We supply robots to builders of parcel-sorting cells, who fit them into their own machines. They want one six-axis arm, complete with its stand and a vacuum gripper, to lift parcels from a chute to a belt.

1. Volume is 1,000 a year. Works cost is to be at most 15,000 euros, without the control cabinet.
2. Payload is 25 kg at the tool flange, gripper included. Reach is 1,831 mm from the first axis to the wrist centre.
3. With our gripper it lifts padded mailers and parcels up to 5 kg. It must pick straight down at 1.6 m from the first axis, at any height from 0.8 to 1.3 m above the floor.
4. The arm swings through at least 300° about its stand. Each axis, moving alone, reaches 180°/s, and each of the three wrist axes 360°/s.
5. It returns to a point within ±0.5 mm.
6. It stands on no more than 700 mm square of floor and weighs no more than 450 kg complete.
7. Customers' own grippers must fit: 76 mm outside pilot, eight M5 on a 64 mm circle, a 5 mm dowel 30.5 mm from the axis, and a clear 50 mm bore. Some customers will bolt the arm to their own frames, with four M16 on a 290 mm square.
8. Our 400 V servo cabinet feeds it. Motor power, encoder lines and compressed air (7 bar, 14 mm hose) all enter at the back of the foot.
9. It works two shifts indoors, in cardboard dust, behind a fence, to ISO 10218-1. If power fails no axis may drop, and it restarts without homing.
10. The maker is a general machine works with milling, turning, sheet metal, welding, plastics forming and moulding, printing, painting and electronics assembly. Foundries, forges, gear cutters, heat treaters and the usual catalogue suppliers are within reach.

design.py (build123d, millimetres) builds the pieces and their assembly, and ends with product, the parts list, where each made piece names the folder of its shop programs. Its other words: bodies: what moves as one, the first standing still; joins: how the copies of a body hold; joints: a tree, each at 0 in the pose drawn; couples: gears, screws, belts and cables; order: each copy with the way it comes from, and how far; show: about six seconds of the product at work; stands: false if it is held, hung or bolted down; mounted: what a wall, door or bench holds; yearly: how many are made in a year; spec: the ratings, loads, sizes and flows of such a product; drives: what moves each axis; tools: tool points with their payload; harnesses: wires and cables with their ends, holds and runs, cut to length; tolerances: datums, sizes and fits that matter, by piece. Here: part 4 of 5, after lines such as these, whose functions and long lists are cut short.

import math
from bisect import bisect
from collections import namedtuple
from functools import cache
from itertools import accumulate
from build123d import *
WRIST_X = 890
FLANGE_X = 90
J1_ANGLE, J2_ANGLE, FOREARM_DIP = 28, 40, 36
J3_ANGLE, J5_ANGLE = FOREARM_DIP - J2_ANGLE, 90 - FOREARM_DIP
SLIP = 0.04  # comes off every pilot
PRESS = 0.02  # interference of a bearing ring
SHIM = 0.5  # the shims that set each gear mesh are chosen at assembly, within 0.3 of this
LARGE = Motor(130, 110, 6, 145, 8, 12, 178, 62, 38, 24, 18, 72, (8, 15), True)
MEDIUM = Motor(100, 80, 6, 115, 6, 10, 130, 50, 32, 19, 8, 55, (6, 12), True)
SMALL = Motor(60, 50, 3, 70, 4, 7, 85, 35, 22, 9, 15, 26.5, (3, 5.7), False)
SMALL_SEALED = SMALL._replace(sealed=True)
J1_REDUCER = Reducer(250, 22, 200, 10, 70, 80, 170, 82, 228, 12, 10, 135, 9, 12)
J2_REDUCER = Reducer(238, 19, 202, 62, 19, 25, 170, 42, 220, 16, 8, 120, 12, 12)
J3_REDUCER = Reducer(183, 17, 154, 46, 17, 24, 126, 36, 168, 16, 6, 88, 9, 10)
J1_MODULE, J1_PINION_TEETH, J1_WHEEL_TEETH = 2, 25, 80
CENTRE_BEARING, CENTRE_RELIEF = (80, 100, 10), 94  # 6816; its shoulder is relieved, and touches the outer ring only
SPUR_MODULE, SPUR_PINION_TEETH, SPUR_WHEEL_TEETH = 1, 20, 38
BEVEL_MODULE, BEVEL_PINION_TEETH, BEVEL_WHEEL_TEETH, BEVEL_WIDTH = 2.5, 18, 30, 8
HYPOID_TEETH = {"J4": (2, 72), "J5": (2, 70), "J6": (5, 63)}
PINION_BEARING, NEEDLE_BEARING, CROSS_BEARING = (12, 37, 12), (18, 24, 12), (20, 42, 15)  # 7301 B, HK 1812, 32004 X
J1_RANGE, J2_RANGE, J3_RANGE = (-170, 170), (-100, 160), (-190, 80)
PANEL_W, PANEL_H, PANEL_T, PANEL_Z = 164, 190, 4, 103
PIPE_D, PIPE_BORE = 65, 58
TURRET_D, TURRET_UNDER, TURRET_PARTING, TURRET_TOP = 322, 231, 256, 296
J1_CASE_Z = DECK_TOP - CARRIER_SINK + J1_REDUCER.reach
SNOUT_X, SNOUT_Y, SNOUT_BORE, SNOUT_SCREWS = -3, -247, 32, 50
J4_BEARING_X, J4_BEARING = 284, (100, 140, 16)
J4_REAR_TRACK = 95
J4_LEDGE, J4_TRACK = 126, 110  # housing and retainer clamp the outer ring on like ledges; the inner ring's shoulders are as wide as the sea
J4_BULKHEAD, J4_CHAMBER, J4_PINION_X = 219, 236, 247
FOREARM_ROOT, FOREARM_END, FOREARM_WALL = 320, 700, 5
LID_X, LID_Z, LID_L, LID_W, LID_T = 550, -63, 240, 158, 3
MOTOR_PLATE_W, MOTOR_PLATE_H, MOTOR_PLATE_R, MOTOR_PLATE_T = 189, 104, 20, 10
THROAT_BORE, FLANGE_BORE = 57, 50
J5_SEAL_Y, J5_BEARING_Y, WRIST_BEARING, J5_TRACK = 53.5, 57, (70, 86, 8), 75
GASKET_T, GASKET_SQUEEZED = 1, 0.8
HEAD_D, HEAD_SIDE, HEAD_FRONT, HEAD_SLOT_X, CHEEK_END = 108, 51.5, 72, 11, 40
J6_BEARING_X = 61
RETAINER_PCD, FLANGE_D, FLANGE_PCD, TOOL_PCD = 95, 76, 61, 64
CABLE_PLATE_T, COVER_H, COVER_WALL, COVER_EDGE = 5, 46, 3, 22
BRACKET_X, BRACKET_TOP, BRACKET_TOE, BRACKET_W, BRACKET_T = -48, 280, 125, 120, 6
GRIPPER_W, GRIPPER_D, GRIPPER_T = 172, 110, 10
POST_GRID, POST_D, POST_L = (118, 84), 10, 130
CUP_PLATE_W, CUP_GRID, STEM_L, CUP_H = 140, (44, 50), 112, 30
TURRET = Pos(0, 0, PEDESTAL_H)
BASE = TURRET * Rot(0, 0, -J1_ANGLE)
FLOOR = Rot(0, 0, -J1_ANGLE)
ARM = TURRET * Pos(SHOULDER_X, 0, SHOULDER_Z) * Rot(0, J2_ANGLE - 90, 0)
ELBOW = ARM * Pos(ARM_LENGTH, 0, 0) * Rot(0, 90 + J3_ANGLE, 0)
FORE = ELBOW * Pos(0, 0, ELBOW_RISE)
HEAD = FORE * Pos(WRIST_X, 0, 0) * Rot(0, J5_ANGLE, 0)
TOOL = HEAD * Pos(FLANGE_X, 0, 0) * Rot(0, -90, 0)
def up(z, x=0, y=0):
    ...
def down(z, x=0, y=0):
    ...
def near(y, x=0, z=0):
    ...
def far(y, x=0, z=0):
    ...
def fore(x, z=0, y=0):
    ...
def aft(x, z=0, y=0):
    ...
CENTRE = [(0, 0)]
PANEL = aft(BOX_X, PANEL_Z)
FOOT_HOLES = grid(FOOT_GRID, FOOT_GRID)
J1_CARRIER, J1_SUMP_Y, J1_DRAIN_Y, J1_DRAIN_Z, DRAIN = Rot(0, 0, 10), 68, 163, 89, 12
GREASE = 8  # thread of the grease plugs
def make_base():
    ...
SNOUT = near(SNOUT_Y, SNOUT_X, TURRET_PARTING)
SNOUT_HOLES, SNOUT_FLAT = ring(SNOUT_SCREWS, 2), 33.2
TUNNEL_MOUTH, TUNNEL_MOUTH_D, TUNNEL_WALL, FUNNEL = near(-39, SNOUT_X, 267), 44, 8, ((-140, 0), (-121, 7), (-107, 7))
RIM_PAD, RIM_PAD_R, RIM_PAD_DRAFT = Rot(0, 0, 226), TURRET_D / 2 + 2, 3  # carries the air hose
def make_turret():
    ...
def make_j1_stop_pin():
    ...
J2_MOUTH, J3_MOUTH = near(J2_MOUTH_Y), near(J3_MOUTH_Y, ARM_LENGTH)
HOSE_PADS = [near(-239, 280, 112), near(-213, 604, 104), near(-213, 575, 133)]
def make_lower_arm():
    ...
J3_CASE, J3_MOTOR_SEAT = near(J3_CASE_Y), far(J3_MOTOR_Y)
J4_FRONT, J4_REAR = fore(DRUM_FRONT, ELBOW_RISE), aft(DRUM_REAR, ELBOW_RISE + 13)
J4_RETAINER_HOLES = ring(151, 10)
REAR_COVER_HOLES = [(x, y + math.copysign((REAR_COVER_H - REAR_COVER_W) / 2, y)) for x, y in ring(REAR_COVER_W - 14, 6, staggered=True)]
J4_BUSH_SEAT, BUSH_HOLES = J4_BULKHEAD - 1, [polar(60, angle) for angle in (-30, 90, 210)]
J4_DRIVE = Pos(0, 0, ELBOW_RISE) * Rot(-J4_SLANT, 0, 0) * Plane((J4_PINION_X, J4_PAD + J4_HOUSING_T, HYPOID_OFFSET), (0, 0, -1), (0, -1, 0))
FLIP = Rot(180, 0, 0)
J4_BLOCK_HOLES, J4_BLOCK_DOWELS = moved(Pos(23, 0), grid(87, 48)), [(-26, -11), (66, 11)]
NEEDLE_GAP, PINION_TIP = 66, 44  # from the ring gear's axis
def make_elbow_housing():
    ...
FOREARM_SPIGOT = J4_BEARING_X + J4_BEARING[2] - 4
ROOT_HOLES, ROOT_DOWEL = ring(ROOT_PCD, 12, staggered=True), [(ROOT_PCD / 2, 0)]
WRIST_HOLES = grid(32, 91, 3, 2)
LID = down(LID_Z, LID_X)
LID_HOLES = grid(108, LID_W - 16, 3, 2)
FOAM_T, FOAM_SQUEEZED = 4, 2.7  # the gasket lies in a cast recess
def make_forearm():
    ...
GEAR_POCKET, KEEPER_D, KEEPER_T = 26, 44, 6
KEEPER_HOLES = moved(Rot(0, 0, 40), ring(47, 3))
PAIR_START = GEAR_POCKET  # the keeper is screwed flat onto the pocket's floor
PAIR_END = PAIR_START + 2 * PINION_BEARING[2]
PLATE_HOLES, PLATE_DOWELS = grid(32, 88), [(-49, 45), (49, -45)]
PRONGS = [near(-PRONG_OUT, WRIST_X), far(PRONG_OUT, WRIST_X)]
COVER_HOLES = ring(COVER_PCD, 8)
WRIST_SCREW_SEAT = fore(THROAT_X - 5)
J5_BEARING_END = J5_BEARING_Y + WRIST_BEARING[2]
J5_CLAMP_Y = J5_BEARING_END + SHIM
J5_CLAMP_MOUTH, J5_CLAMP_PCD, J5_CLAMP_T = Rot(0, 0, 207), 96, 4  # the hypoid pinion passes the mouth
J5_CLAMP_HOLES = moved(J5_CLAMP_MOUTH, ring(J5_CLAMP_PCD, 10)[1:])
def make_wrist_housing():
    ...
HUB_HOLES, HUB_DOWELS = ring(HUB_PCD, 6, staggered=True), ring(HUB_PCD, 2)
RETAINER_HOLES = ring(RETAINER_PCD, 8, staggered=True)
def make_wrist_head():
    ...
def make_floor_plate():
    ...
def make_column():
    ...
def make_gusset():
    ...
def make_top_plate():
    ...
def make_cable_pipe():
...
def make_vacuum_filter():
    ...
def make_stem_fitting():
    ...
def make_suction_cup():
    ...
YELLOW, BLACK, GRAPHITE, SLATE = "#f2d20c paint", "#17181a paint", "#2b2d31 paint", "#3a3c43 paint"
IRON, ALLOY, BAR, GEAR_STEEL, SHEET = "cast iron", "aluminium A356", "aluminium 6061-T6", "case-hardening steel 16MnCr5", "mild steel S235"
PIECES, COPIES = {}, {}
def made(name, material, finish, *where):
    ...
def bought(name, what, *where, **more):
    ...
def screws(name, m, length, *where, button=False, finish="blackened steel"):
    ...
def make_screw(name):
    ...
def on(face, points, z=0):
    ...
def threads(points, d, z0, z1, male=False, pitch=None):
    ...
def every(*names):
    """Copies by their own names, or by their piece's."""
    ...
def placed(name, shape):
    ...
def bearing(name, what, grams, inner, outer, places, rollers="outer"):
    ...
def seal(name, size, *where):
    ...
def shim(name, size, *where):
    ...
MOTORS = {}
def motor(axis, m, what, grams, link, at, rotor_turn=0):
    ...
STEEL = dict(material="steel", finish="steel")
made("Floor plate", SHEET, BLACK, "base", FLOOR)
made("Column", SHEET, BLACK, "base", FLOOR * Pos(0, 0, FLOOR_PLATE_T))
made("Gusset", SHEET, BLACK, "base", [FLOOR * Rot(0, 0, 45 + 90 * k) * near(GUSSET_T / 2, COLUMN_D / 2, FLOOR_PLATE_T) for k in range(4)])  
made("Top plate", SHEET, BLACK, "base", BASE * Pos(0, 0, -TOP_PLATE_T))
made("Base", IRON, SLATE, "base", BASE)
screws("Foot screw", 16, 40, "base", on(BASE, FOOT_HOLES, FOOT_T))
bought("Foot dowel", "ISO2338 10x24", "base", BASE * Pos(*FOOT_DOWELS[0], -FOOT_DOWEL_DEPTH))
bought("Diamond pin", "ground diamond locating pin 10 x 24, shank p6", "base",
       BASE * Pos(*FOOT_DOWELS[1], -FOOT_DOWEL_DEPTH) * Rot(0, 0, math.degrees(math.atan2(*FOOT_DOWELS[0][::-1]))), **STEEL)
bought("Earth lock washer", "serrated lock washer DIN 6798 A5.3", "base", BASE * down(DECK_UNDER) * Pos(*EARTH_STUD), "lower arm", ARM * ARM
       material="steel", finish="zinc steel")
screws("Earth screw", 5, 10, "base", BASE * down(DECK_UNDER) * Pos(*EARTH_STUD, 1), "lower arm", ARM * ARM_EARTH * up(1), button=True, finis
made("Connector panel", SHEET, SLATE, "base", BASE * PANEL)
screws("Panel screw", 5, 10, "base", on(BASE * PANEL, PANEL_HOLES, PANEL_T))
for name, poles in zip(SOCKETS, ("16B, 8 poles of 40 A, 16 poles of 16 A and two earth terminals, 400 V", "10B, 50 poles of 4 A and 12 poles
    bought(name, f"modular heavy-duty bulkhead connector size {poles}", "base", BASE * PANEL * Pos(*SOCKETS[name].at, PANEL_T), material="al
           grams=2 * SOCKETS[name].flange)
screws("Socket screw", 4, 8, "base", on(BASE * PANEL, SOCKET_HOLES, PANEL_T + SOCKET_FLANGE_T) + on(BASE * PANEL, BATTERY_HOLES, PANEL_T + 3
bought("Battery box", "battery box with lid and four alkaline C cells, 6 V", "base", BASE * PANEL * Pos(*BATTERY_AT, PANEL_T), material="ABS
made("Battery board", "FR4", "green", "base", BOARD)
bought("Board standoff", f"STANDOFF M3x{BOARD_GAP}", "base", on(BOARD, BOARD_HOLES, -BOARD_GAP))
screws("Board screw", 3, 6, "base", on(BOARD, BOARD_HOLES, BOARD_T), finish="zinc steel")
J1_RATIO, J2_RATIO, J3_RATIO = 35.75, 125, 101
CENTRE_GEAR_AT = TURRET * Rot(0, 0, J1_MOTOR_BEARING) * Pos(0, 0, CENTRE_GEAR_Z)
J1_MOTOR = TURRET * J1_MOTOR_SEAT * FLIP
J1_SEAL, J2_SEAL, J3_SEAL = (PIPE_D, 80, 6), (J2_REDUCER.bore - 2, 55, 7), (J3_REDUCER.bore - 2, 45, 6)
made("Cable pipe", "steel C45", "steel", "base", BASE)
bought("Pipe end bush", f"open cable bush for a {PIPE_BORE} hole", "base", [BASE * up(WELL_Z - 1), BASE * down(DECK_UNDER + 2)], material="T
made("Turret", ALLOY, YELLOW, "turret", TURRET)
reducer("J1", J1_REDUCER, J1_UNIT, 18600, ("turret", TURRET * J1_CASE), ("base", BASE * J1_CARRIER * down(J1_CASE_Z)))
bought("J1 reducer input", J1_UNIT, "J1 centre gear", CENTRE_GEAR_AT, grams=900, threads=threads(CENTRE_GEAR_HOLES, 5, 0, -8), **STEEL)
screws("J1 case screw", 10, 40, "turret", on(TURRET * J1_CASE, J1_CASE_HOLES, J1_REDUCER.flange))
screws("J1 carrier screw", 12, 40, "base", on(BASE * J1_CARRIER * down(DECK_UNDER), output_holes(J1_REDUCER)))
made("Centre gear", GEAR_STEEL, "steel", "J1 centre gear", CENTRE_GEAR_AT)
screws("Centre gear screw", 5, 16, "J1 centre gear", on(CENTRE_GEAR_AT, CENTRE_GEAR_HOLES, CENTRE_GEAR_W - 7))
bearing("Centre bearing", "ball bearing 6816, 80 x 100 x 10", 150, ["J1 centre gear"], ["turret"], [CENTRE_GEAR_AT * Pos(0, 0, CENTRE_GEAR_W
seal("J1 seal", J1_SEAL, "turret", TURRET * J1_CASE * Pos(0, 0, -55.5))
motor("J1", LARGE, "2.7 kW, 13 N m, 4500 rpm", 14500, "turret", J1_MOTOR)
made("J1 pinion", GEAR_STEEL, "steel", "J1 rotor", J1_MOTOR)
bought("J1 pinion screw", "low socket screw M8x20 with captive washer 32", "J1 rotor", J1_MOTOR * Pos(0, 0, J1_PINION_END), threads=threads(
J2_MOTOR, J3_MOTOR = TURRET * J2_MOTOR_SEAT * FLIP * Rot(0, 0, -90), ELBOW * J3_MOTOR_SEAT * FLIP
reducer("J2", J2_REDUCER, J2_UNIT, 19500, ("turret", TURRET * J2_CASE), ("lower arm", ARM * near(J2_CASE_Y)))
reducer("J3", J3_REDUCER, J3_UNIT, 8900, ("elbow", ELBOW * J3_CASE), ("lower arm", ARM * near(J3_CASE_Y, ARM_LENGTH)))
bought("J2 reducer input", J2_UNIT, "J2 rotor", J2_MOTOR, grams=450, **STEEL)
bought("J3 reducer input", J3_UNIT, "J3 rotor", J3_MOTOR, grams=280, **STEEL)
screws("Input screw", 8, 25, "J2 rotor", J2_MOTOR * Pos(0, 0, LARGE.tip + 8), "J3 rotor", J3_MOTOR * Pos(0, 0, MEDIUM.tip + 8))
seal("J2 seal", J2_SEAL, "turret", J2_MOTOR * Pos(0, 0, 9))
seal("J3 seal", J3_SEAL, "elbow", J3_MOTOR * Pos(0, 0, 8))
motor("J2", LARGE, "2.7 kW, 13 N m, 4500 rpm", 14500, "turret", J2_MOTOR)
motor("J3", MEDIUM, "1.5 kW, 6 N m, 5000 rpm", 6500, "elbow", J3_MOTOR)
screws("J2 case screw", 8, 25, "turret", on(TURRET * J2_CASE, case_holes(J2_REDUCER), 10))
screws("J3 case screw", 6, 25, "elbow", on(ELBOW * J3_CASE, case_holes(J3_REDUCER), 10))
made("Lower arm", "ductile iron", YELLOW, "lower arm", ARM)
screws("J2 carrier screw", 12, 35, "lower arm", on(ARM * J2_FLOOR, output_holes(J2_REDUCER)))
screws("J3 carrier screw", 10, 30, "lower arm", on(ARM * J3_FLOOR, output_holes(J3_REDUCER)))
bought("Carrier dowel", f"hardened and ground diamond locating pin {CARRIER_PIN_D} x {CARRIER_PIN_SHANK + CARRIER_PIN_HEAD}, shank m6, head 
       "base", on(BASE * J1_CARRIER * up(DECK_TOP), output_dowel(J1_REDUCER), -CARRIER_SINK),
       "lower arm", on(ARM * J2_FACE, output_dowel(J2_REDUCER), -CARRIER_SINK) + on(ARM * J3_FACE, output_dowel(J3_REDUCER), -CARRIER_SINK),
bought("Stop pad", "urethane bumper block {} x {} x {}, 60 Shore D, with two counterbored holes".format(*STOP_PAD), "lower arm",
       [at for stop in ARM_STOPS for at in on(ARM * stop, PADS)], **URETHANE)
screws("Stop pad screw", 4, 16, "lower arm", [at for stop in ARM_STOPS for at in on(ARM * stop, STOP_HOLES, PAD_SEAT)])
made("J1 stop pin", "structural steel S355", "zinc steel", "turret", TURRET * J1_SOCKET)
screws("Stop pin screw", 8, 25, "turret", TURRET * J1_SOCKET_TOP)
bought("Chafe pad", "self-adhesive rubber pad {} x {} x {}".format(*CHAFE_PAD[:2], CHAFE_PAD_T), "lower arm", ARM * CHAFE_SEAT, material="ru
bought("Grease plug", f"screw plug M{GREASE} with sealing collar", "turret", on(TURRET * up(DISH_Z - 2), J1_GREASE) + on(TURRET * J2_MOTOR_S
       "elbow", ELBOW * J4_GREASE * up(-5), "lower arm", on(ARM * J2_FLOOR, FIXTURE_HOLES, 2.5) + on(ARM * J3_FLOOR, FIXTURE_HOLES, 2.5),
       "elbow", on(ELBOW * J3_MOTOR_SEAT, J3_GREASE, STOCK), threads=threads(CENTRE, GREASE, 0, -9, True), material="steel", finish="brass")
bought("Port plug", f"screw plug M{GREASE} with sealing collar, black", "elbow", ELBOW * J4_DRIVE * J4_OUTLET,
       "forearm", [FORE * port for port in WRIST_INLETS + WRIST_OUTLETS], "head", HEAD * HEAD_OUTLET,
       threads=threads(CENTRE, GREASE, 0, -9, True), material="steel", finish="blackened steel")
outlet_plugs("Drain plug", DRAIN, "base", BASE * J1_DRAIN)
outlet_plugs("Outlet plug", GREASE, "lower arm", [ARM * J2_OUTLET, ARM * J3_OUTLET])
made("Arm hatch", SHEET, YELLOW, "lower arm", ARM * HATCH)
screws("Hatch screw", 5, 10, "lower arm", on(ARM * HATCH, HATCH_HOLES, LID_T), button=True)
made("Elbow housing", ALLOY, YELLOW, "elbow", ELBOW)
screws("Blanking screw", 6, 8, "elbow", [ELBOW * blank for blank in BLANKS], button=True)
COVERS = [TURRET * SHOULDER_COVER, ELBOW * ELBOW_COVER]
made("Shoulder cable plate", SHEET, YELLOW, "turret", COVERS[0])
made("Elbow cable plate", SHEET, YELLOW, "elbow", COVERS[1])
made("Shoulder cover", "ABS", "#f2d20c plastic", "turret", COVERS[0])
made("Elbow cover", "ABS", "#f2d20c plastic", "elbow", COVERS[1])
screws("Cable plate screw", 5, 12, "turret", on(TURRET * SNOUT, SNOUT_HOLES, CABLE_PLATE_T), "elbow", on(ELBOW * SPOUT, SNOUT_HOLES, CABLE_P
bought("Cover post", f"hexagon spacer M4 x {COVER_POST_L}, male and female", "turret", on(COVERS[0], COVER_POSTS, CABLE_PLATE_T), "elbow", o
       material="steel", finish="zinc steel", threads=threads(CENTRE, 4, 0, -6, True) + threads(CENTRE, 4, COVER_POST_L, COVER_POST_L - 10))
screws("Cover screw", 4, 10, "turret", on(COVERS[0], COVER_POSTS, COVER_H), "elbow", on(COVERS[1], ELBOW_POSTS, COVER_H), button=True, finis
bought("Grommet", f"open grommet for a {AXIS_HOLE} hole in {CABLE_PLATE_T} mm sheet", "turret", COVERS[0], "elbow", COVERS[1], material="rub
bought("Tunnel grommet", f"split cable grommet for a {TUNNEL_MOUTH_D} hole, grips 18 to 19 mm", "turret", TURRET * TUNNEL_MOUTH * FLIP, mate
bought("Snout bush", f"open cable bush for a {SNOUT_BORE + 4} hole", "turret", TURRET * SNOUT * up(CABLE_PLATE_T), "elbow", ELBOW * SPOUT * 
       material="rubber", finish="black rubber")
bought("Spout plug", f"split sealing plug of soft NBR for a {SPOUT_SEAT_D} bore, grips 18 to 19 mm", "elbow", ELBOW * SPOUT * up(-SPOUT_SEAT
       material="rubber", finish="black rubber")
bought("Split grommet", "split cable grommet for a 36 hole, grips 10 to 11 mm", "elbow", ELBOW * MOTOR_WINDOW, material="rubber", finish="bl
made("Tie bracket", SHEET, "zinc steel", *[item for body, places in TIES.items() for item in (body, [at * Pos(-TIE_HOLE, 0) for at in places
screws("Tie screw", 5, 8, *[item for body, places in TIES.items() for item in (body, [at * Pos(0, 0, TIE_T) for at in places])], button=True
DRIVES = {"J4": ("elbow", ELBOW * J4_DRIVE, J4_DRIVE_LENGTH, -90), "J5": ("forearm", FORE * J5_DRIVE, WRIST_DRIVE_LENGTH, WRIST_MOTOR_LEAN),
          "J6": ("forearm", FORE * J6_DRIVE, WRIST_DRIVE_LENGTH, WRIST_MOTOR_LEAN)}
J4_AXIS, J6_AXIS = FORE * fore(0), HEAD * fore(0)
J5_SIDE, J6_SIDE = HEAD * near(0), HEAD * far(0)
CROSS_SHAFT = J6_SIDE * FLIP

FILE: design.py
MESHES = {axis: ring_at.inverse() * DRIVES[axis][1] for axis, ring_at in zip(DRIVES, (J4_AXIS, J5_SIDE, J6_SIDE))}  # each pinion, as its ring gear sees it
HYPOID = {axis: f"{axis} hypoid gear set {a}:{b}, carburised and lapped" for axis, (a, b) in HYPOID_TEETH.items()}


def in_drives(body, place):
    """Body and place in each small drive; body None is the link that carries the drive."""
    return [item for axis, (link, at, _, _) in DRIVES.items() for item in (f"{axis} {body}" if body else link, [at * p for p in place])]


MESHED = 180 / SPUR_PINION_TEETH
for axis, (link, at, length, lean) in DRIVES.items():
    motor(axis, SMALL_SEALED if axis == "J4" else SMALL, "500 W, 1.6 N m, 5000 rpm", 1700, link, at * SMALL_MOTOR * Rot(0, 0, lean), MESHED - lean)
    bought(f"{axis} hypoid pinion", HYPOID[axis], f"{axis} pinion", at, grams=2 * length - 164, threads=threads(CENTRE, NUT_THREAD, WHEEL_START + 0.5, 0.5, True, NUT_PITCH), **STEEL)
bought("J4 ring gear", HYPOID["J4"], "forearm", J4_AXIS, grams=550, threads=threads(J4_RING_HOLES, 5, J4_RING_BACK, J4_RING_BACK - 9), **STEEL)
bought("J5 ring gear", HYPOID["J5"], "head", J5_SIDE, grams=820, **STEEL)
bought("J6 ring gear", HYPOID["J6"], "J6 cross shaft", J6_SIDE, grams=870, **STEEL)
made("Spur pinion", GEAR_STEEL, "steel", *in_drives("rotor", [SMALL_MOTOR * Rot(0, 0, MESHED)]))
made("Spur wheel", GEAR_STEEL, "steel", *in_drives("pinion", [Pos()]))
made("Gear spacer", "steel C45", "steel", *in_drives("pinion", [Pos(0, 0, WHEEL_END)]))
bought("Key", f"parallel key DIN 6885 A 4x4x{KEY_L}", *in_drives("pinion", [Pos(0, 0, (WHEEL_START + WHEEL_END) / 2 + 0.5)]), **STEEL)
bought("Lock nut", f"ISO4035 M{NUT_THREAD}x{NUT_PITCH}", *in_drives("pinion", [down(WHEEL_START)]))
bought("Washer screw", "low socket screw M4x10 with captive washer 12", *in_drives("rotor", [SMALL_MOTOR * Pos(0, 0, SPUR_PINION_END)]),
       threads=threads(CENTRE, 4, 0, -10, True), **STEEL)
# A preloaded pair takes each pinion's thrust both ways: at most 5 kN at the peak, which counts as 1.4 kN against a static rating of 5 kN.
bearing("Pinion bearing", "angular-contact ball bearing 7301 B, 12 x 37 x 12, 40 degrees, C 10.6 kN, ground for preload in back-to-back pairs", 60,
        [f"{axis} pinion" for axis in DRIVES for _ in range(2)], [link for link, *_ in DRIVES.values() for _ in range(2)],
        [at * Pos(0, 0, PAIR_START + k * PINION_BEARING[2]) for _, at, _, _ in DRIVES.values() for k in (1, 0)])
shim("Pinion shim", "DIN 988 26 x 37", *in_drives(None, [up(PAIR_END)]))
made("Bearing keeper", SHEET, "steel", *in_drives(None, [up(PAIR_START - KEEPER_T)]))
screws("Keeper screw", 4, 14, *in_drives(None, [down(PAIR_START - KEEPER_T, *at) for at in KEEPER_HOLES]), button=True)
bought("Needle bearing", "drawn cup needle bearing HK1812",
       *[item for link, at, length, _ in DRIVES.values() for item in (link, at * Pos(0, 0, length - NEEDLE_GAP - NEEDLE_BEARING[2]))], grams=13, **STEEL)

# J4
J4_REAR_SEAL, J4_FRONT_SEAL, J5_SEAL, J6_SEAL = (J4_REAR_TRACK, 110, 8), (J4_TRACK, J4_TRACK + 20, 8), (J5_TRACK, WRIST_BEARING[1], 3), (FLANGE_D, 86, 5)
made("J4 gear housing", BAR, YELLOW, "elbow", ELBOW * J4_DRIVE)
made("J4 motor plate", BAR, YELLOW, "elbow", ELBOW * J4_DRIVE * Pos(0, 0, -MOTOR_PLATE_T))
bought("J4 plate dowel", "ISO2338 4x16", "elbow", on(ELBOW * J4_DRIVE, J4_BLOCK_DOWELS, -7))
screws("J4 housing screw", 5, 65, "elbow", on(ELBOW * J4_DRIVE * FLIP, J4_BLOCK_HOLES, MOTOR_PLATE_T))
made("J4 spindle", "steel C45", "steel", "forearm", J4_AXIS)
screws("J4 ring screw", 5, 12, "forearm", on(J4_AXIS, J4_RING_HOLES, J4_RING_BACK + 5))
bearing("J4 bearing", "crossed-roller bearing {} x {} x {}".format(*J4_BEARING), 830, ["forearm"], ["elbow"], [J4_AXIS * Pos(0, 0, J4_BEARING_X)])
shim("J4 shim", f"{J4_BEARING[0]} x {J4_TRACK}", "forearm", J4_AXIS * up(J4_BEARING_X - SHIM))
made("J4 retainer", "steel C45", "blackened steel", "elbow", J4_AXIS)
screws("J4 retainer screw", 5, 25, "elbow", on(J4_AXIS, J4_RETAINER_HOLES, J4_RETAINER_END - 6))
seal("J4 rear seal", J4_REAR_SEAL, "elbow", J4_AXIS * Pos(0, 0, J4_CHAMBER - 8))
seal("J4 front seal", J4_FRONT_SEAL, "elbow", J4_AXIS * down(J4_SEAL_X + 8))
made("J4 cable bush", "acetal (POM)", "white plastic", "elbow", J4_AXIS)
screws("Bush screw", 4, 16, "elbow", [J4_AXIS * down(J4_BUSH_X, *at) for at in BUSH_HOLES], button=True)
made("J4 rear cover", SHEET, YELLOW, "elbow", ELBOW * J4_REAR)
screws("Rear cover screw", 4, 10, "elbow", on(ELBOW * J4_REAR, REAR_COVER_HOLES, LID_T), button=True)
PIPE_BUSH_AT = ELBOW * J4_REAR * Pos(*REAR_AXIS)
made("Pipe bush", "acetal (POM)", "black plastic", "elbow", PIPE_BUSH_AT)
screws("Pipe bush screw", 4, 10, "elbow", on(PIPE_BUSH_AT, PIPE_BUSH_HOLES, PIPE_BUSH_ENDS[1]), button=True)
seal("Pipe seal", PIPE_SEAL, "elbow", PIPE_BUSH_AT * up(PIPE_BUSH_ENDS[0]))
bought("User socket", "M23 panel socket, 19 poles: 8 inputs, 8 outputs, 24 V", "elbow", ELBOW * J4_REAR * Pos(*REAR_SOCKET, LID_T), material="brass C360", finish="nickel",
       grams=50, threads=threads(CENTRE, 20, 0, -8, True, 1))
bought("Bulkhead union", "push-in bulkhead union for 6 mm tube, M12x1", "base", BASE * PANEL * Pos(*PANEL_AIR, PANEL_T), "elbow", ELBOW * J4_REAR * Pos(*REAR_AIR, LID_T),
       material="brass C360", finish="nickel", grams=20, threads=threads(CENTRE, 12, 0, -10, True, 1))
bought("Air inlet", "bulkhead swivel union for 14 mm hose, M20x1", "base", BASE * PANEL * Pos(*PANEL_INLET, PANEL_T), material="brass C360", finish="nickel", grams=70,
       threads=threads(CENTRE, 20, 0, -14, True, 1))
bought("Socket nut", "thin lock nut M20x1", "base", BASE * PANEL * down(0, *PANEL_INLET), "elbow", ELBOW * J4_REAR * down(0, *REAR_SOCKET),
       material="brass C360", finish="nickel", threads=threads(CENTRE, 20, 0, 4, pitch=1))
made("Forearm", ALLOY, YELLOW, "forearm", FORE)
bought("Wear sleeve", f"thin stainless shaft sleeve for a {J4_TRACK} mm seal track", "forearm", J4_AXIS * up(J4_SEAL_X - 3), **STEEL)
screws("Root screw", 5, 90, "forearm", on(J4_AXIS * down(J4_SPINDLE_X), ROOT_HOLES))
bought("Dowel", "ISO2338 6x16", "forearm", on(J4_AXIS, ROOT_DOWEL, FOREARM_SPIGOT - 8) + on(J4_AXIS, PLATE_DOWELS, FOREARM_END - 7))
made("Lid gasket", "foam", "black rubber", "forearm", FORE * LID * up(-FOAM_SQUEEZED))  # closed-cell
made("Forearm lid", "aluminium 5052-H32", YELLOW, "forearm", FORE * LID)
screws("Lid screw", 6, 16, "forearm", on(FORE * LID, LID_HOLES, LID_T))

# wrist
SIDES = [FORE * near(0, WRIST_X), FORE * far(0, WRIST_X)]
made("Wrist housing", ALLOY, GRAPHITE, "forearm", FORE)
screws("Wrist screw", 6, 70, "forearm", on(FORE * WRIST_SCREW_SEAT, WRIST_HOLES))
made("Wrist motor plate", BAR, "aluminium", "forearm", FORE * WRIST_PLATE)
screws("Motor plate screw", 5, 16, "forearm", on(FORE * WRIST_PLATE * down(5.5), PLATE_HOLES))
made("Forearm pipe", "aluminium 6063-T6", "aluminium", "forearm", FORE * WRIST_PLATE * down(FOREARM_PIPE_SEAT))
bearing("J5 bearing", "J5 crossed-roller bearing 70 x 86 x 8", 100, ["head"] * 2, ["forearm"] * 2, [side * Pos(0, 0, J5_BEARING_Y) for side in SIDES])
shim("J5 shim", "81 x 86", "forearm", [side * up(J5_BEARING_END) for side in SIDES])  # the first sets the J5 mesh, the second takes up the end play
made("J5 clamp ring", SHEET, "steel", "forearm", [side * up(J5_CLAMP_Y) for side in SIDES])
screws("J5 clamp screw", 3, 10, "forearm", [at for side in SIDES for at in on(side, J5_CLAMP_HOLES, J5_CLAMP_Y + J5_CLAMP_T)])
seal("J5 seal", J5_SEAL, "forearm", [side * Pos(0, 0, J5_SEAL_Y) for side in SIDES])
made("Wrist gasket", "rubber NBR", "black rubber", "forearm", [FORE * prong for prong in PRONGS])
made("Wrist cover", BAR, GRAPHITE, "forearm", [FORE * prong * up(GASKET_SQUEEZED) for prong in PRONGS])
for axis, prong in zip(("J5", "J6"), PRONGS):
    screws(f"{axis} cover screw", 4, 12, "forearm", on(FORE * prong, COVER_HOLES, GASKET_SQUEEZED + 4), button=True)
made("Wrist head", ALLOY, GRAPHITE, "head", HEAD)
made("J5 hub", "steel C45", "steel", "head", J5_SIDE)
screws("J5 hub screw", 5, 45, "head", on(J5_SIDE, HUB_HOLES, RING_BACK))
bought("Hub dowel", "ISO2338 5x40", "head", on(J5_SIDE, HUB_DOWELS, HEAD_SIDE - 6))
made("Trunnion", "steel C45", "steel", "head", J6_SIDE)
screws("Trunnion screw", 4, 30, "head", on(J6_SIDE, HUB_HOLES, TRUNNION_END - TRUNNION_SINK))
# The bevel mesh puts 3.7 kN on the inner one at the peak, against a static rating of 27 kN.
bearing("Cross bearing", "taper roller bearing 32004 X, 20 x 42 x 15, C 24 kN", 100, ["J6 cross shaft"] * 2, ["head"] * 2,
        [J6_SIDE * up(CONE_BACKS[0]), J6_SIDE * down(CONE_BACKS[1])], rollers="inner")
made("Cone spacer", "steel C45", "steel", "J6 cross shaft", J6_SIDE)
shim("Cross shim", "DIN 988 20 x 28", "J6 cross shaft", [J6_SIDE * up(CROSS_SHOULDER), J6_SIDE * up(CONE_BACKS[1])])
bought("Cross shaft nut", f"slotted lock nut DIN 981 KM 3, M{CROSS_THREAD}x{CROSS_PITCH}", "J6 cross shaft", J6_SIDE * up(RING_BACK),
       threads=threads(CENTRE, CROSS_THREAD, 0, 5, pitch=CROSS_PITCH), **STEEL)
made("Bevel pinion", GEAR_STEEL, "steel", "J6 cross shaft", CROSS_SHAFT)
made("Bevel spindle", GEAR_STEEL, "steel", "flange", J6_AXIS * FLIP)
bearing("J6 bearing", "J6 crossed-roller bearing 70 x 86 x 8", 100, ["flange"], ["head"], [J6_AXIS * Pos(0, 0, J6_BEARING_X)])
shim("J6 shim", "70 x 75", "flange", J6_AXIS * up(J6_BEARING_X - SHIM))

bought("J6 inner seal", "rotary seal for a {} shaft and a groove {} x {}, a PTFE ring on an O-ring".format(*INNER_SEAL), "flange", J6_AXIS * up(INNER_SEAL_X + 0.3),
       material="rubber NBR", finish="black rubber")
made("J6 retainer", "steel C45", "blackened steel", "head", J6_AXIS)
screws("J6 retainer screw", 3, 16, "head", on(J6_AXIS, RETAINER_HOLES, J6_RETAINER_END - 3.5))
seal("J6 seal", J6_SEAL, "head", J6_AXIS * down(J6_SEAL_X + 5))
made("Tool flange", "steel C45", "blackened steel", "flange", J6_AXIS)
screws("Flange screw", 4, 20, "flange", on(J6_AXIS, FLANGE_HOLES, FLANGE_X - 6))
bought("Flange dowel", "ISO2338 5x30", "flange", on(J6_AXIS, FLANGE_DOWEL, HEAD_FRONT - 6))
made("Wrist cable bush", "stainless steel 303", "steel", "head", J6_AXIS)

# valve unit and gripper
BRACKET = ELBOW * VALVE_BRACKET
MANIFOLD = BRACKET * Pos(MANIFOLD_X, 0, BRACKET_T)
made("Valve bracket", SHEET, BLACK, "elbow", BRACKET)
screws("Bracket screw", 6, 16, "elbow", on(BRACKET, BRACKET_HOLES, BRACKET_T))
# Each cup has its own ejector, and a vacuum switch between ejector and cup tells the cell that it holds.
bought("Valve manifold", "vacuum terminal with six ejectors, 7 bar, each with solenoid valve 24 V 1 W, automatic blow-off, silencer and a vacuum switch on its suction port",
       "elbow", MANIFOLD, material="aluminium A380", finish="light grey paint", grams=750)
screws("Manifold screw", 4, 12, "elbow", on(MANIFOLD, MANIFOLD_HOLES, 7.5))
bought("Vacuum filter", "in-line vacuum filter, M12x1 bulkhead, push-in ends", "elbow", on(BRACKET * fore(BRACKET_T), FILTERS), material="brass C360", finish="brass", grams=110,
       threads=threads(CENTRE, 12, 0, -13, True, 1))
bought("Bulkhead nut", "ISO4035 M12x1", "base", BASE * PANEL * down(0, *PANEL_AIR),
       "elbow", [ELBOW * J4_REAR * down(0, *REAR_AIR), *[at * FLIP for at in on(BRACKET * fore(0), FILTERS)]])
J4_LEAD_MOUNT = ELBOW * J4_DRIVE * J4_LEAD_PAD * Rot(0, 0, -90)
SCREWED_MOUNTS = {"lower arm": [ARM * pad * Rot(0, 0, angle) for pad, angle in zip(HOSE_PADS, (0, -5, 28))], "elbow": [BRACKET * aft(0, *BRACKET_TIE[::-1])]}
bought("Tie mount", "cable tie mount, for an M5 screw or adhesive", *[item for pair in SCREWED_MOUNTS.items() for item in pair],
       "turret", [COVERS[0] * Pos(*TAIL_MOUNT, COVER_H) * Rot(0, 0, 125), TURRET * SNOUT * aft(-SNOUT_FLAT, -10) * Rot(0, 0, 102),
                  TURRET * RIM_PAD * Pos(RIM_PAD_R, 0, TURRET_PARTING) * Rot(0, RIM_PAD_DRAFT, 0) * fore(0, -13)],
       "elbow", J4_LEAD_MOUNT, material="PA6", finish="white plastic")
screws("Mount screw", 5, 8, *[item for body, places in SCREWED_MOUNTS.items() for item in (body, [at * Pos(0, 0, 2) for at in places])],
       "elbow", J4_LEAD_MOUNT * Pos(0, 0, 2), button=True, finish="zinc steel")
screws("Tail screw", 5, 12, "turret", COVERS[0] * Pos(*TAIL_MOUNT, COVER_H + 2), button=True, finish="zinc steel")
bought("Tail nut", "ISO4032 M5", "turret", COVERS[0] * down(COVER_H - COVER_WALL, *TAIL_MOUNT))
GRIPPER = TOOL * Pos(0, 0, GRIPPER_RECESS - GRIPPER_T)
CUP_PLATE = GRIPPER * Pos(0, 0, -POST_L - GRIPPER_T)
made("Gripper plate", BAR, "aluminium", "flange", GRIPPER)
screws("Tool screw", 5, 16, "flange", on(GRIPPER * FLIP, TOOL_HOLES), finish="zinc steel")
bought("Tube grommet", f"split grommet for a {FLANGE_BORE} hole, grips 17 to 18 mm", "flange", GRIPPER * FLIP, material="rubber", finish="black rubber")
made("Gripper post", BAR, "aluminium", "flange", on(GRIPPER, POSTS, -POST_L))
screws("Upper post screw", 5, 20, "flange", on(GRIPPER, POSTS, GRIPPER_T), button=True, finish="zinc steel")
made("Cup plate", BAR, "aluminium", "flange", CUP_PLATE)
screws("Lower post screw", 5, 20, "flange", on(CUP_PLATE * FLIP, POSTS), button=True, finish="zinc steel")
made("Cup stem", BAR, "aluminium", "flange", on(CUP_PLATE, CUPS, -STEM_L))
bought("Stem fitting", "push-in fitting for 6 mm tube with long, sealant-coated M10 stud", "flange", on(CUP_PLATE, CUPS, GRIPPER_T), material="brass C360", finish="nickel", grams=25,
       threads=threads(CENTRE, 10, 0, -22, True))
bought("Suction cup", "bellows suction cup 38 mm on a sealant-coated M10 nipple", "flange", on(CUP_PLATE, CUPS, -STEM_L), material="silicone", finish="dark grey rubber", grams=18,
       threads=threads(CENTRE, 10, 0, 10, True))


if __name__ == "__main__":
    assembly = Compound(children=[
        *placed("Floor plate", make_floor_plate()),  # Floor plate
        *placed("Column", make_column()),  # Column
        *placed("Gusset", make_gusset()),  # Gusset
        *placed("Top plate", make_top_plate()),  # Top plate
        *placed("Base", make_base()),  # Base
        *placed("Foot screw", make_screw("Foot screw")),  # Foot screw
        *placed("Foot dowel", make_dowel(10, 24)),  # Foot dowel
        *placed("Diamond pin", make_diamond_pin()),  # Diamond pin
        *placed("Earth lock washer", make_sleeve(5.3, 10, 1)),  # Earth lock washer
        *placed("Earth screw", make_screw("Earth screw")),  # Earth screw
        *placed("Connector panel", make_connector_panel()),  # Connector panel
        *placed("Panel screw", make_screw("Panel screw")),  # Panel screw
        *placed("Power socket", make_panel_socket(POWER_SOCKET)),  # Power socket
        *placed("Signal socket", make_panel_socket(SIGNAL_SOCKET)),  # Signal socket
        *placed("Socket screw", make_screw("Socket screw")),  # Socket screw
        *placed("Battery box", make_battery_box()),  # Battery box
        *placed("Battery board", make_battery_board()),  # Battery board
        *placed("Board standoff", make_sleeve(3, 4.2, BOARD_GAP)),  # Board standoff
        *placed("Board screw", make_screw("Board screw")),  # Board screw
        *placed("Cable pipe", make_cable_pipe()),  # Cable pipe
        *placed("Pipe end bush", make_split_grommet(PIPE_BORE, 8, PIPE_BORE - 3, 3)),  # Pipe end bush
        *placed("Turret", make_turret()),  # Turret
        *placed("J1 reducer case", make_reducer_case(J1_REDUCER)),  # J1 reducer case
        *placed("J1 reducer carrier", make_reducer_carrier(J1_REDUCER)),  # J1 reducer carrier
        *placed("J1 O-ring", make_o_ring(J1_REDUCER.pilot - 4)),  # J1 O-ring
        *placed("J1 reducer input", make_j1_input_gear()),  # J1 reducer input
        *placed("J1 case screw", make_screw("J1 case screw")),  # J1 case screw
        *placed("J1 carrier screw", make_screw("J1 carrier screw")),  # J1 carrier screw
        *placed("Centre gear", make_centre_gear()),  # Centre gear
        *placed("Centre gear screw", make_screw("Centre gear screw")),  # Centre gear screw
        *placed("Centre bearing inner ring", make_inner_ring(*CENTRE_BEARING)),  # Centre bearing inner ring
        *placed("Centre bearing outer ring", make_outer_ring(*CENTRE_BEARING)),  # Centre bearing outer ring
        *placed("J1 seal", make_lip_seal(*J1_SEAL)),  # J1 seal
        *placed("J1 motor stator", make_motor_stator(LARGE)),  # J1 motor stator
        *placed("J1 motor rotor", make_motor_rotor(LARGE)),  # J1 motor rotor
        *placed("J1 motor brake", make_motor_brake(LARGE)),  # J1 motor brake
        *placed("J1 motor encoder", make_motor_encoder(LARGE)),  # J1 motor encoder
        *placed("J1 motor screw", make_screw("J1 motor screw")),  # J1 motor screw
        *placed("J1 pinion", make_j1_pinion()),  # J1 pinion
        *placed("J1 pinion screw", make_washer_screw(8, 20, 32)),  # J1 pinion screw
        *placed("J2 reducer case", make_reducer_case(J2_REDUCER)),  # J2 reducer case
        *placed("J2 reducer carrier", make_reducer_carrier(J2_REDUCER)),  # J2 reducer carrier
        *placed("J2 O-ring", make_o_ring(J2_REDUCER.pilot - 4)),  # J2 O-ring
        *placed("J3 reducer case", make_reducer_case(J3_REDUCER)),  # J3 reducer case
        *placed("J3 reducer carrier", make_reducer_carrier(J3_REDUCER)),  # J3 reducer carrier
        *placed("J3 O-ring", make_o_ring(J3_REDUCER.pilot - 4)),  # J3 O-ring
        *placed("J2 reducer input", make_input_gear(J2_REDUCER, LARGE)),  # J2 reducer input
        *placed("J3 reducer input", make_input_gear(J3_REDUCER, MEDIUM)),  # J3 reducer input
        *placed("Input screw", make_screw("Input screw")),  # Input screw
        *placed("J2 seal", make_lip_seal(*J2_SEAL)),  # J2 seal
        *placed("J3 seal", make_lip_seal(*J3_SEAL)),  # J3 seal
        *placed("J2 motor stator", make_motor_stator(LARGE)),  # J2 motor stator
        *placed("J2 motor rotor", make_motor_rotor(LARGE)),  # J2 motor rotor
        *placed("J2 motor brake", make_motor_brake(LARGE)),  # J2 motor brake
        *placed("J2 motor encoder", make_motor_encoder(LARGE)),  # J2 motor encoder
        *placed("J2 motor screw", make_screw("J2 motor screw")),  # J2 motor screw
        *placed("J3 motor stator", make_motor_stator(MEDIUM)),  # J3 motor stator
        *placed("J3 motor rotor", make_motor_rotor(MEDIUM)),  # J3 motor rotor
        *placed("J3 motor brake", make_motor_brake(MEDIUM)),  # J3 motor brake
        *placed("J3 motor encoder", make_motor_encoder(MEDIUM)),  # J3 motor encoder
        *placed("J3 motor screw", make_screw("J3 motor screw")),  # J3 motor screw
        *placed("J2 case screw", make_screw("J2 case screw")),  # J2 case screw
        *placed("J3 case screw", make_screw("J3 case screw")),  # J3 case screw
        *placed("Lower arm", make_lower_arm()),  # Lower arm
        *placed("J2 carrier screw", make_screw("J2 carrier screw")),  # J2 carrier screw
        *placed("J3 carrier screw", make_screw("J3 carrier screw")),  # J3 carrier screw
        *placed("Carrier dowel", make_carrier_dowel()),  # Carrier dowel
        *placed("J1 stop pin", make_j1_stop_pin()),  # J1 stop pin
        *placed("Stop pin screw", make_screw("Stop pin screw")),  # Stop pin screw
        *placed("Chafe pad", make_chafe_pad()),  # Chafe pad
        *placed("Stop pad", make_stop_pad()),  # Stop pad
        *placed("Stop pad screw", make_screw("Stop pad screw")),  # Stop pad screw
        *placed("Grease plug", make_grease_plug()),  # Grease plug
        *placed("Port plug", make_grease_plug()),  # Port plug
        *placed("Drain plug", make_outlet_plug(DRAIN)),  # Drain plug
        *placed("Outlet plug", make_outlet_plug(GREASE)),  # Outlet plug
        *placed("Arm hatch", make_arm_hatch()),  # Arm hatch
        *placed("Hatch screw", make_screw("Hatch screw")),  # Hatch screw
        *placed("Elbow housing", make_elbow_housing()),  # Elbow housing
        *placed("Blanking screw", make_screw("Blanking screw")),  # Blanking screw
        *placed("Shoulder cable plate", make_shoulder_cable_plate()),  # Shoulder cable plate
        *placed("Elbow cable plate", make_elbow_cable_plate()),  # Elbow cable plate
        *placed("Shoulder cover", make_shoulder_cover()),  # Shoulder cover
        *placed("Elbow cover", make_elbow_cover()),  # Elbow cover
        *placed("Cable plate screw", make_screw("Cable plate screw")),  # Cable plate screw
        *placed("Cover post", make_cover_post()),  # Cover post
        *placed("Cover screw", make_screw("Cover screw")),  # Cover screw
        *placed("Grommet", make_grommet(AXIS_HOLE, CABLE_PLATE_T)),  # Grommet
        *placed("Tunnel grommet", make_split_grommet(TUNNEL_MOUTH_D, TUNNEL_WALL, 18, 2)),  # Tunnel grommet
        *placed("Snout bush", make_split_grommet(SNOUT_BORE + 4, CABLE_PLATE_T, SNOUT_BORE, 1.5)),  # Snout bush
        *placed("Spout plug", make_spout_plug()),  # Spout plug
        *placed("Split grommet", make_split_grommet(36, 10, 10)),  # Split grommet
        *placed("Tie bracket", make_tie_bracket()),  # Tie bracket
        *placed("Tie screw", make_screw("Tie screw")),  # Tie screw
        *placed("J4 motor stator", make_motor_stator(SMALL_SEALED)),  # J4 motor stator
        *placed("J4 motor rotor", make_motor_rotor(SMALL_SEALED)),  # J4 motor rotor
        *placed("J4 motor brake", make_motor_brake(SMALL_SEALED)),  # J4 motor brake
        *placed("J4 motor encoder", make_motor_encoder(SMALL_SEALED)),  # J4 motor encoder
        *placed("J4 motor screw", make_screw("J4 motor screw")),  # J4 motor screw
        *placed("J4 hypoid pinion", make_hypoid_pinion("J4")),  # J4 hypoid pinion
        *placed("J5 motor stator", make_motor_stator(SMALL)),  # J5 motor stator
        *placed("J5 motor rotor", make_motor_rotor(SMALL)),  # J5 motor rotor
        *placed("J5 motor brake", make_motor_brake(SMALL)),  # J5 motor brake
        *placed("J5 motor encoder", make_motor_encoder(SMALL)),  # J5 motor encoder
        *placed("J5 motor screw", make_screw("J5 motor screw")),  # J5 motor screw
        *placed("J5 hypoid pinion", make_hypoid_pinion("J5")),  # J5 hypoid pinion
        *placed("J6 motor stator", make_motor_stator(SMALL)),  # J6 motor stator
        *placed("J6 motor rotor", make_motor_rotor(SMALL)),  # J6 motor rotor
        *placed("J6 motor brake", make_motor_brake(SMALL)),  # J6 motor brake
        *placed("J6 motor encoder", make_motor_encoder(SMALL)),  # J6 motor encoder
        *placed("J6 motor screw", make_screw("J6 motor screw")),  # J6 motor screw
        *placed("J6 hypoid pinion", make_hypoid_pinion("J6")),  # J6 hypoid pinion
        *placed("J4 ring gear", make_j4_ring_gear()),  # J4 ring gear
        *placed("J5 ring gear", make_wrist_ring_gear("J5")),  # J5 ring gear
        *placed("J6 ring gear", make_wrist_ring_gear("J6")),  # J6 ring gear
        *placed("Spur pinion", make_spur_pinion()),  # Spur pinion
        *placed("Spur wheel", make_spur_wheel()),  # Spur wheel
        *placed("Gear spacer", make_gear_spacer()),  # Gear spacer
        *placed("Key", make_key()),  # Key
        *placed("Lock nut", make_nut(NUT_THREAD, 16, 5)),  # Lock nut
        *placed("Washer screw", make_washer_screw(4, 10, 12)),  # Washer screw
        *placed("Pinion bearing inner ring", make_inner_ring(*PINION_BEARING)),  # Pinion bearing inner ring
        *placed("Pinion bearing outer ring", make_outer_ring(*PINION_BEARING)),  # Pinion bearing outer ring
        *placed("Pinion shim", make_shim(26, PINION_BEARING[1])),  # Pinion shim
        *placed("Bearing keeper", make_bearing_keeper()),  # Bearing keeper
        *placed("Keeper screw", make_screw("Keeper screw")),  # Keeper screw
        *placed("Needle bearing", make_sleeve(NEEDLE_BEARING[0] + SLIP, *NEEDLE_BEARING[1:])),  # Needle bearing
        *placed("J4 gear housing", make_j4_gear_housing()),  # J4 gear housing
        *placed("J4 motor plate", make_j4_motor_plate()),  # J4 motor plate
        *placed("J4 plate dowel", make_dowel(4, 16)),  # J4 plate dowel
        *placed("J4 housing screw", make_screw("J4 housing screw")),  # J4 housing screw
        *placed("J4 spindle", make_j4_spindle()),  # J4 spindle
        *placed("J4 ring screw", make_screw("J4 ring screw")),  # J4 ring screw
        *placed("J4 bearing inner ring", make_inner_ring(*J4_BEARING)),  # J4 bearing inner ring
        *placed("J4 bearing outer ring", make_outer_ring(*J4_BEARING)),  # J4 bearing outer ring
        *placed("J4 shim", make_shim(J4_BEARING[0], J4_TRACK)),  # J4 shim
        *placed("J4 retainer", make_j4_retainer()),  # J4 retainer
        *placed("J4 retainer screw", make_screw("J4 retainer screw")),  # J4 retainer screw
        *placed("J4 rear seal", make_lip_seal(*J4_REAR_SEAL)),  # J4 rear seal
        *placed("J4 front seal", make_lip_seal(*J4_FRONT_SEAL)),  # J4 front seal
        *placed("J4 cable bush", make_j4_cable_bush()),  # J4 cable bush
        *placed("Bush screw", make_screw("Bush screw")),  # Bush screw
        *placed("J4 rear cover", make_j4_rear_cover()),  # J4 rear cover
        *placed("Rear cover screw", make_screw("Rear cover screw")),  # Rear cover screw
        *placed("Pipe bush", make_pipe_bush()),  # Pipe bush
        *placed("Pipe bush screw", make_screw("Pipe bush screw")),  # Pipe bush screw
        *placed("Pipe seal", make_lip_seal(*PIPE_SEAL)),  # Pipe seal
        *placed("User socket", make_user_socket()),  # User socket
        *placed("Bulkhead union", make_bulkhead_union()),  # Bulkhead union
        *placed("Air inlet", make_air_inlet()),  # Air inlet
        *placed("Socket nut", make_nut(20, 24, 4)),  # Socket nut
        *placed("Forearm", make_forearm()),  # Forearm
        *placed("Wear sleeve", make_sleeve(J4_TRACK - 2 * PRESS, J4_TRACK + 0.5, 13, 0.1)),  # Wear sleeve
        *placed("Root screw", make_screw("Root screw")),  # Root screw
        *placed("Dowel", make_dowel(6, 16)),  # Dowel
        *placed("Lid gasket", make_lid_gasket()),  # Lid gasket
        *placed("Forearm lid", make_forearm_lid()),  # Forearm lid
        *placed("Lid screw", make_screw("Lid screw")),  # Lid screw
        *placed("Wrist housing", make_wrist_housing()),  # Wrist housing
        *placed("Wrist screw", make_screw("Wrist screw")),  # Wrist screw
        *placed("Wrist motor plate", make_wrist_motor_plate()),  # Wrist motor plate
        *placed("Motor plate screw", make_screw("Motor plate screw")),  # Motor plate screw
        *placed("Forearm pipe", make_forearm_pipe()),  # Forearm pipe
        *placed("J5 bearing inner ring", make_inner_ring(*WRIST_BEARING)),  # J5 bearing inner ring
        *placed("J5 bearing outer ring", make_outer_ring(*WRIST_BEARING)),  # J5 bearing outer ring
        *placed("J5 shim", make_shim(81, WRIST_BEARING[1])),  # J5 shim
        *placed("J5 clamp ring", make_j5_clamp_ring()),  # J5 clamp ring
        *placed("J5 clamp screw", make_screw("J5 clamp screw")),  # J5 clamp screw
        *placed("J5 seal", make_lip_seal(*J5_SEAL)),  # J5 seal
        *placed("Wrist gasket", make_wrist_gasket()),  # Wrist gasket
        *placed("Wrist cover", make_wrist_cover()),  # Wrist cover
        *placed("J5 cover screw", make_screw("J5 cover screw")),  # J5 cover screw
        *placed("J6 cover screw", make_screw("J6 cover screw")),  # J6 cover screw
        *placed("Wrist head", make_wrist_head()),  # Wrist head
        *placed("J5 hub", make_j5_hub()),  # J5 hub
        *placed("J5 hub screw", make_screw("J5 hub screw")),  # J5 hub screw
        *placed("Hub dowel", make_dowel(5, 40)),  # Hub dowel
        *placed("Trunnion", make_trunnion()),  # Trunnion
        *placed("Trunnion screw", make_screw("Trunnion screw")),  # Trunnion screw
        *placed("Cross bearing inner ring", make_taper_cone()),  # Cross bearing inner ring
        *placed("Cross bearing outer ring", make_taper_cup()),  # Cross bearing outer ring
        *placed("Cone spacer", make_cone_spacer()),  # Cone spacer
        *placed("Cross shim", make_shim(CROSS_BEARING[0], 28, CROSS_SHIM)),  # Cross shim
        *placed("Cross shaft nut", make_slotted_nut()),  # Cross shaft nut
        *placed("Bevel pinion", make_bevel_pinion()),  # Bevel pinion
        *placed("Bevel spindle", make_bevel_spindle()),  # Bevel spindle
        *placed("J6 bearing inner ring", make_inner_ring(*WRIST_BEARING)),  # J6 bearing inner ring
        *placed("J6 bearing outer ring", make_outer_ring(*WRIST_BEARING)),  # J6 bearing outer ring
        *placed("J6 shim", make_shim(WRIST_BEARING[0], 75)),  # J6 shim
        *placed("J6 inner seal", make_sleeve(INNER_SEAL[0] - 0.3, INNER_SEAL[1] + 0.8, INNER_SEAL[2] - 0.6, 0.7)),  # J6 inner seal
        *placed("J6 retainer", make_j6_retainer()),  # J6 retainer
        *placed("J6 retainer screw", make_screw("J6 retainer screw")),  # J6 retainer screw
        *placed("J6 seal", make_lip_seal(*J6_SEAL)),  # J6 seal
        *placed("Tool flange", make_tool_flange()),  # Tool flange
        *placed("Flange screw", make_screw("Flange screw")),  # Flange screw
        *placed("Flange dowel", make_dowel(5, 30)),  # Flange dowel
        *placed("Wrist cable bush", make_wrist_cable_bush()),  # Wrist cable bush
        *placed("Valve bracket", make_valve_bracket()),  # Valve bracket
        *placed("Bracket screw", make_screw("Bracket screw")),  # Bracket screw
        *placed("Valve manifold", make_valve_manifold()),  # Valve manifold
        *placed("Manifold screw", make_screw("Manifold screw")),  # Manifold screw
        *placed("Vacuum filter", make_vacuum_filter()),  # Vacuum filter
        *placed("Bulkhead nut", make_nut(12, 18, 6)),  # Bulkhead nut
        *placed("Tie mount", make_tie_mount()),  # Tie mount
        *placed("Mount screw", make_screw("Mount screw")),  # Mount screw
        *placed("Tail screw", make_screw("Tail screw")),  # Tail screw
        *placed("Tail nut", make_nut(5, 8, 4.7)),  # Tail nut
        *placed("Gripper plate", make_gripper_plate()),  # Gripper plate
        *placed("Tool screw", make_screw("Tool screw")),  # Tool screw
        *placed("Tube grommet", make_split_grommet(FLANGE_BORE, 6, 17)),  # Tube grommet
        *placed("Gripper post", make_gripper_post()),  # Gripper post
        *placed("Upper post screw", make_screw("Upper post screw")),  # Upper post screw
        *placed("Cup plate", make_cup_plate()),  # Cup plate
        *placed("Lower post screw", make_screw("Lower post screw")),  # Lower post screw
        *placed("Cup stem", make_cup_stem()),  # Cup stem
        *placed("Stem fitting", make_stem_fitting()),  # Stem fitting
        *placed("Suction cup", make_suction_cup()),  # Suction cup
    ])


# ================================================================ joints
def point(frame, x=0, y=0, z=0):
    return [round(v, 3) for v in (frame * Pos(x, y, z)).position]


def way(frame, x=0, y=0, z=1):
    return [round(v, 6) for v in ((frame * Pos(x, y, z)).position - frame.position).normalized()]


def hinge(name, link, moves, frame, limits=None, now=0):
    return {"name": name, "type": "hinge", "on": link, "moves": moves, "at": point(frame), "axis": way(frame), **({"range": [v - now for v in limits]} if limits else {})}


JOINTS = [
    hinge("J1", "base", "turret", TURRET * up(J1_CASE_Z), J1_RANGE, J1_ANGLE),
    hinge("J2", "turret", "lower arm", ARM * far(0), J2_RANGE, J2_ANGLE),
    hinge("J3", "lower arm", "elbow", ELBOW * far(0), J3_RANGE, J3_ANGLE),  # against the lower arm
    hinge("J4", "elbow", "forearm", J4_AXIS * up(J4_BEARING_X), (-200, 200)),
    # J5 and J6 have their ranges with hoses through the wrist; this gripper's plate meets the fork at 112 degrees of J5
    hinge("J5", "forearm", "head", J6_SIDE, (-140, 140), J5_ANGLE),
    hinge("J6", "head", "flange", J6_AXIS * up(FLANGE_X), (-270, 270)),
    hinge("J1 centre gear", "turret", "J1 centre gear", CENTRE_GEAR_AT),
    hinge("J1 rotor", "turret", "J1 rotor", J1_MOTOR * FLIP),
    hinge("J2 rotor", "turret", "J2 rotor", J2_MOTOR * FLIP),
    hinge("J3 rotor", "elbow", "J3 rotor", J3_MOTOR * FLIP),
    hinge("J6 cross shaft", "head", "J6 cross shaft", J6_SIDE * up(J5_BEARING_END)),
    *[hinge(f"{axis} pinion", link, f"{axis} pinion", at * up(GEAR_POCKET)) for axis, (link, at, _, _) in DRIVES.items()],
    *[hinge(f"{axis} rotor", link, f"{axis} rotor", at * SMALL_MOTOR) for axis, (link, at, _, _) in DRIVES.items()],
]


def couple(follows, drive, ratio, follower, driver, **more):
    return {"follows": follows, "drive": drive, "ratio": ratio, "between": [follower, driver], **more}


COUPLES = [
    couple("J1 centre gear", "J1", J1_RATIO, "J1 reducer input-1", "J1 reducer carrier-1", unit=True),
    couple("J1 rotor", "J1 centre gear", -J1_WHEEL_TEETH / J1_PINION_TEETH, "J1 pinion-1", "Centre gear-1"),
    couple("J2 rotor", "J2", J2_RATIO, "J2 reducer input-1", "J2 reducer carrier-1", unit=True),
    couple("J3 rotor", "J3", -J3_RATIO, "J3 reducer input-1", "J3 reducer carrier-1", unit=True),
    couple("J6 cross shaft", "J6", -BEVEL_WHEEL_TEETH / BEVEL_PINION_TEETH, "Bevel pinion-1", "Bevel spindle-1"),
    *[couple(f"{axis} pinion", "J6 cross shaft" if axis == "J6" else axis, -b / a if axis == "J5" else b / a, f"{axis} hypoid pinion-1", f"{axis} ring gear-1")
      for axis, (a, b) in HYPOID_TEETH.items()],
    *[couple(f"{axis} rotor", f"{axis} pinion", -SPUR_WHEEL_TEETH / SPUR_PINION_TEETH, f"Spur pinion-{k}", f"Spur wheel-{k}") for k, axis in enumerate(DRIVES, 1)],
]
# N m without end, N m at the peak, degrees a second: motor x ratio x 0.85 (cycloidal) or 0.7 (hypoid), and no more than the gears and their bearings bear
RATINGS = {"J1": (980, 2450, 210), "J2": (1380, 3600, 210), "J3": (510, 1400, 265), "J4": (76, 140, 420), "J5": (74, 140, 420), "J6": (44, 72, 720)}


def pressed(piece, *hosts):
    copies = every(piece)
    return [[copy, host, "press"] for copy, host in zip(copies, hosts * len(copies) if len(hosts) == 1 else hosts)]


PINION_HOUSINGS = ["J4 gear housing-1", "Wrist housing-1", "Wrist housing-1"]
JOINS = [
    ["Column-1", "Floor plate-1", "weld"], ["Top plate-1", "Column-1", "weld"],  # MAG fillets; the top plate is faced, tapped and reamed on its column
    *[[gusset, other, "weld"] for gusset in every("Gusset") for other in ("Column-1", "Floor plate-1")],
    ["Forearm pipe-1", "Wrist motor plate-1", "glue"], *[[mount, "Turret-1", "glue"] for mount in ("Tie mount-6", "Tie mount-7")],
    ["Chafe pad-1", "Lower arm-1", "glue"],
    # Dowels (m6 in H7) and clinch standoffs are drawn at their nominal size
    *pressed("Foot dowel", "Top plate-1"), *pressed("Diamond pin", "Top plate-1"), *pressed("Carrier dowel", "Base-1", "Lower arm-1", "Lower arm-1"),
    *pressed("Dowel", "J4 spindle-1", "Wrist housing-1", "Wrist housing-1"), *pressed("Flange dowel", "Bevel spindle-1"), *pressed("J4 plate dowel", "J4 gear housing-1"),
    *pressed("Board standoff", "Connector panel-1"), *pressed("Cable pipe", "Base-1"), *pressed("Split grommet", "Elbow housing-1"), *pressed("Pipe end bush", "Cable pipe-1"),
    *pressed("Tunnel grommet", "Turret-1"), *pressed("Spout plug", "Elbow housing-1"),
    *pressed("J1 seal", "Turret-1"), *pressed("J2 seal", "Turret-1"), *pressed("J3 seal", "Elbow housing-1"), *pressed("J4 rear seal", "Elbow housing-1"),
    *pressed("J4 front seal", "J4 retainer-1"), *pressed("J5 seal", "Wrist housing-1"), *pressed("J6 seal", "J6 retainer-1"), *pressed("Pipe seal", "Pipe bush-1"),
    # The centre bearing's outer ring slides into the turret on retaining compound, so that no force of assembly passes the balls.
    *pressed("Centre bearing inner ring", "Centre gear-1"), ["Centre bearing outer ring-1", "Turret-1", "glue"],
    *pressed("J5 bearing inner ring", "J5 hub-1", "Trunnion-1"), *pressed("Cross bearing inner ring", "Bevel pinion-1"), *pressed("Cross bearing outer ring", "Trunnion-1"),
    *pressed("Pinion bearing inner ring", *[f"{axis} hypoid pinion-1" for axis in DRIVES for _ in range(2)]),
    *pressed("Needle bearing", *PINION_HOUSINGS), *pressed("Wear sleeve", "Forearm-1"), *pressed("Hub dowel", "J5 hub-1"), *pressed("Wrist cable bush", "Wrist head-1"),
    *pressed("Tube grommet", "Gripper plate-1"), *pressed("Snout bush", "Shoulder cable plate-1", "Elbow cable plate-1"),
]

# ================================================================ order of assembly
def put(*names, side=1, travel=120, frame=None):
    """Copies that come along the z axis of the first, or of frame; side 0 for the piece that the others go on."""
    copies = every(*names)
    return {"put": copies, **({"from": way(frame or COPIES[copies[0]].at, z=side), "travel": travel} if side else {})}


def group(name, frame, side, travel, *steps):
    return [{"group": name, "steps": list(steps)}, {"put": [f"@{name}"], "from": way(frame, z=side), "travel": travel}]


def rings(name, k=1, **how):
    return put(f"{name} inner ring-{k}", f"{name} outer ring-{k}", **how)


def motor_steps(axis, gear, screw):
    unit = put(*[f"{axis} motor {part}" for part in ("stator", "rotor", "brake", "encoder")], side=0)
    return [*group(f"{axis} motor", MOTORS[axis][1], -1, 300, unit, put(gear), put(screw)), put(f"{axis} motor screw", travel=300)]


def reducer_steps(axis, *more):
    unit = put(f"{axis} reducer case", f"{axis} reducer carrier", *["J1 reducer input"] * (axis == "J1"), side=0)
    return [*group(f"{axis} reducer", COPIES[f"{axis} reducer case-1"].at, 1, 200, unit, put(f"{axis} O-ring", side=-1), *more), put(f"{axis} case screw")]


def pinion_steps(axis):
    k, at = int(axis[1]) - 3, DRIVES[axis][1]
    return [put(f"Needle bearing-{k}", side=-1, travel=160), put(f"Pinion shim-{k}", side=-1),
            *group(f"{axis} pinion", at, -1, 200, put(f"{axis} hypoid pinion", side=0), rings("Pinion bearing", 2 * k - 1, side=-1), rings("Pinion bearing", 2 * k, side=-1),
                   put(f"Gear spacer-{k}", side=-1), put(f"Key-{k}", frame=at * fore(0))),
            put(f"Bearing keeper-{k}", side=-1), put(*some("Keeper screw", 3 * k - 2, 3 * k)), put(f"Spur wheel-{k}", side=-1), put(f"Lock nut-{k}")]


def some(name, first, last):
    return every(name)[first - 1:last]


ORDER = [
    put("Floor plate", side=0), *group("column", FLOOR, 1, 100, put("Column", side=0), put("Top plate")),
    *[put(gusset, frame=COPIES[gusset].at * fore(0), travel=300) for gusset in every("Gusset")], put("Foot dowel", "Diamond pin"),
    *group("waist", BASE, 1, 100,
           put("Base", side=0), put("Cable pipe", travel=200), put("Carrier dowel-1", travel=200), put("Tie bracket-1"), put("Earth lock washer-1"),
           put("Tie screw-1", "Earth screw-1"), put("Drain plug"),
           *group("turret", BASE, 1, 200, put("Turret", side=0), {"put": ["Tunnel grommet-1"], "path": [[0, 35, 0], [0, 0, 350]]}, put("J1 seal"),
                  *reducer_steps("J1", put("Centre gear"), put("Centre gear screw"), rings("Centre bearing"))),
           put("J1 carrier screw", travel=150), put("Pipe end bush-1", travel=40), put("Pipe end bush-2")),
    *[{"put": [screw], "path": [[0, 0, 50], [300 * v for v in way(BASE, *hole, 0)]]} for screw, hole in zip(every("Foot screw"), FOOT_HOLES)],
    put(*some("Tie bracket", 2, 3)), put(*some("Tie screw", 2, 3)), put("Grease plug-1"), put("Grease plug-2"),
    {"put": ["J1 stop pin-1"], "path": [[0, 0, -86], [150, 0, 0]]}, put("Stop pin screw", travel=250),
    *reducer_steps("J2"), put("J2 seal", side=-1), *motor_steps("J1", "J1 pinion", "J1 pinion screw"),
    *motor_steps("J2", "J2 reducer input", "Input screw-1"),
    *group("lower arm", ARM * J2_MOUTH, 1, 200, put("Lower arm", side=0), put(*some("Carrier dowel", 2, 3)), put("Stop pad"), put("Stop pad screw"),
           put(*some("Grease plug", 4, 7)), put("Outlet plug-1"), put("Outlet plug-2"), put("Chafe pad"),
           put("Tie bracket-5"), put("Earth lock washer-2"), put("Tie screw-5", "Earth screw-2")),
    put("J2 carrier screw"),
    *group("elbow", ELBOW * J3_CASE, -1, 150, put("Elbow housing", side=0), *reducer_steps("J3"), put("Grease plug-3"), put(*some("Grease plug", 8, 9)),
           put("Tie bracket-7"), put("Tie screw-7"), put("Split grommet"), put("Blanking screw")),
    put("J3 carrier screw"), put("J3 seal", side=-1), *motor_steps("J3", "J3 reducer input", "Input screw-2"),
    put("J4 rear seal"),
    *group("J4 drive", DRIVES["J4"][1], -1, 120, put("J4 gear housing", side=0), *pinion_steps("J4"), put("J4 plate dowel", side=-1), put("J4 motor plate", side=-1),
           *motor_steps("J4", "Spur pinion-1", "Washer screw-1"), put("Port plug-1"), put("Tie mount-8"), put("Mount screw-5")),
    put("J4 housing screw"),
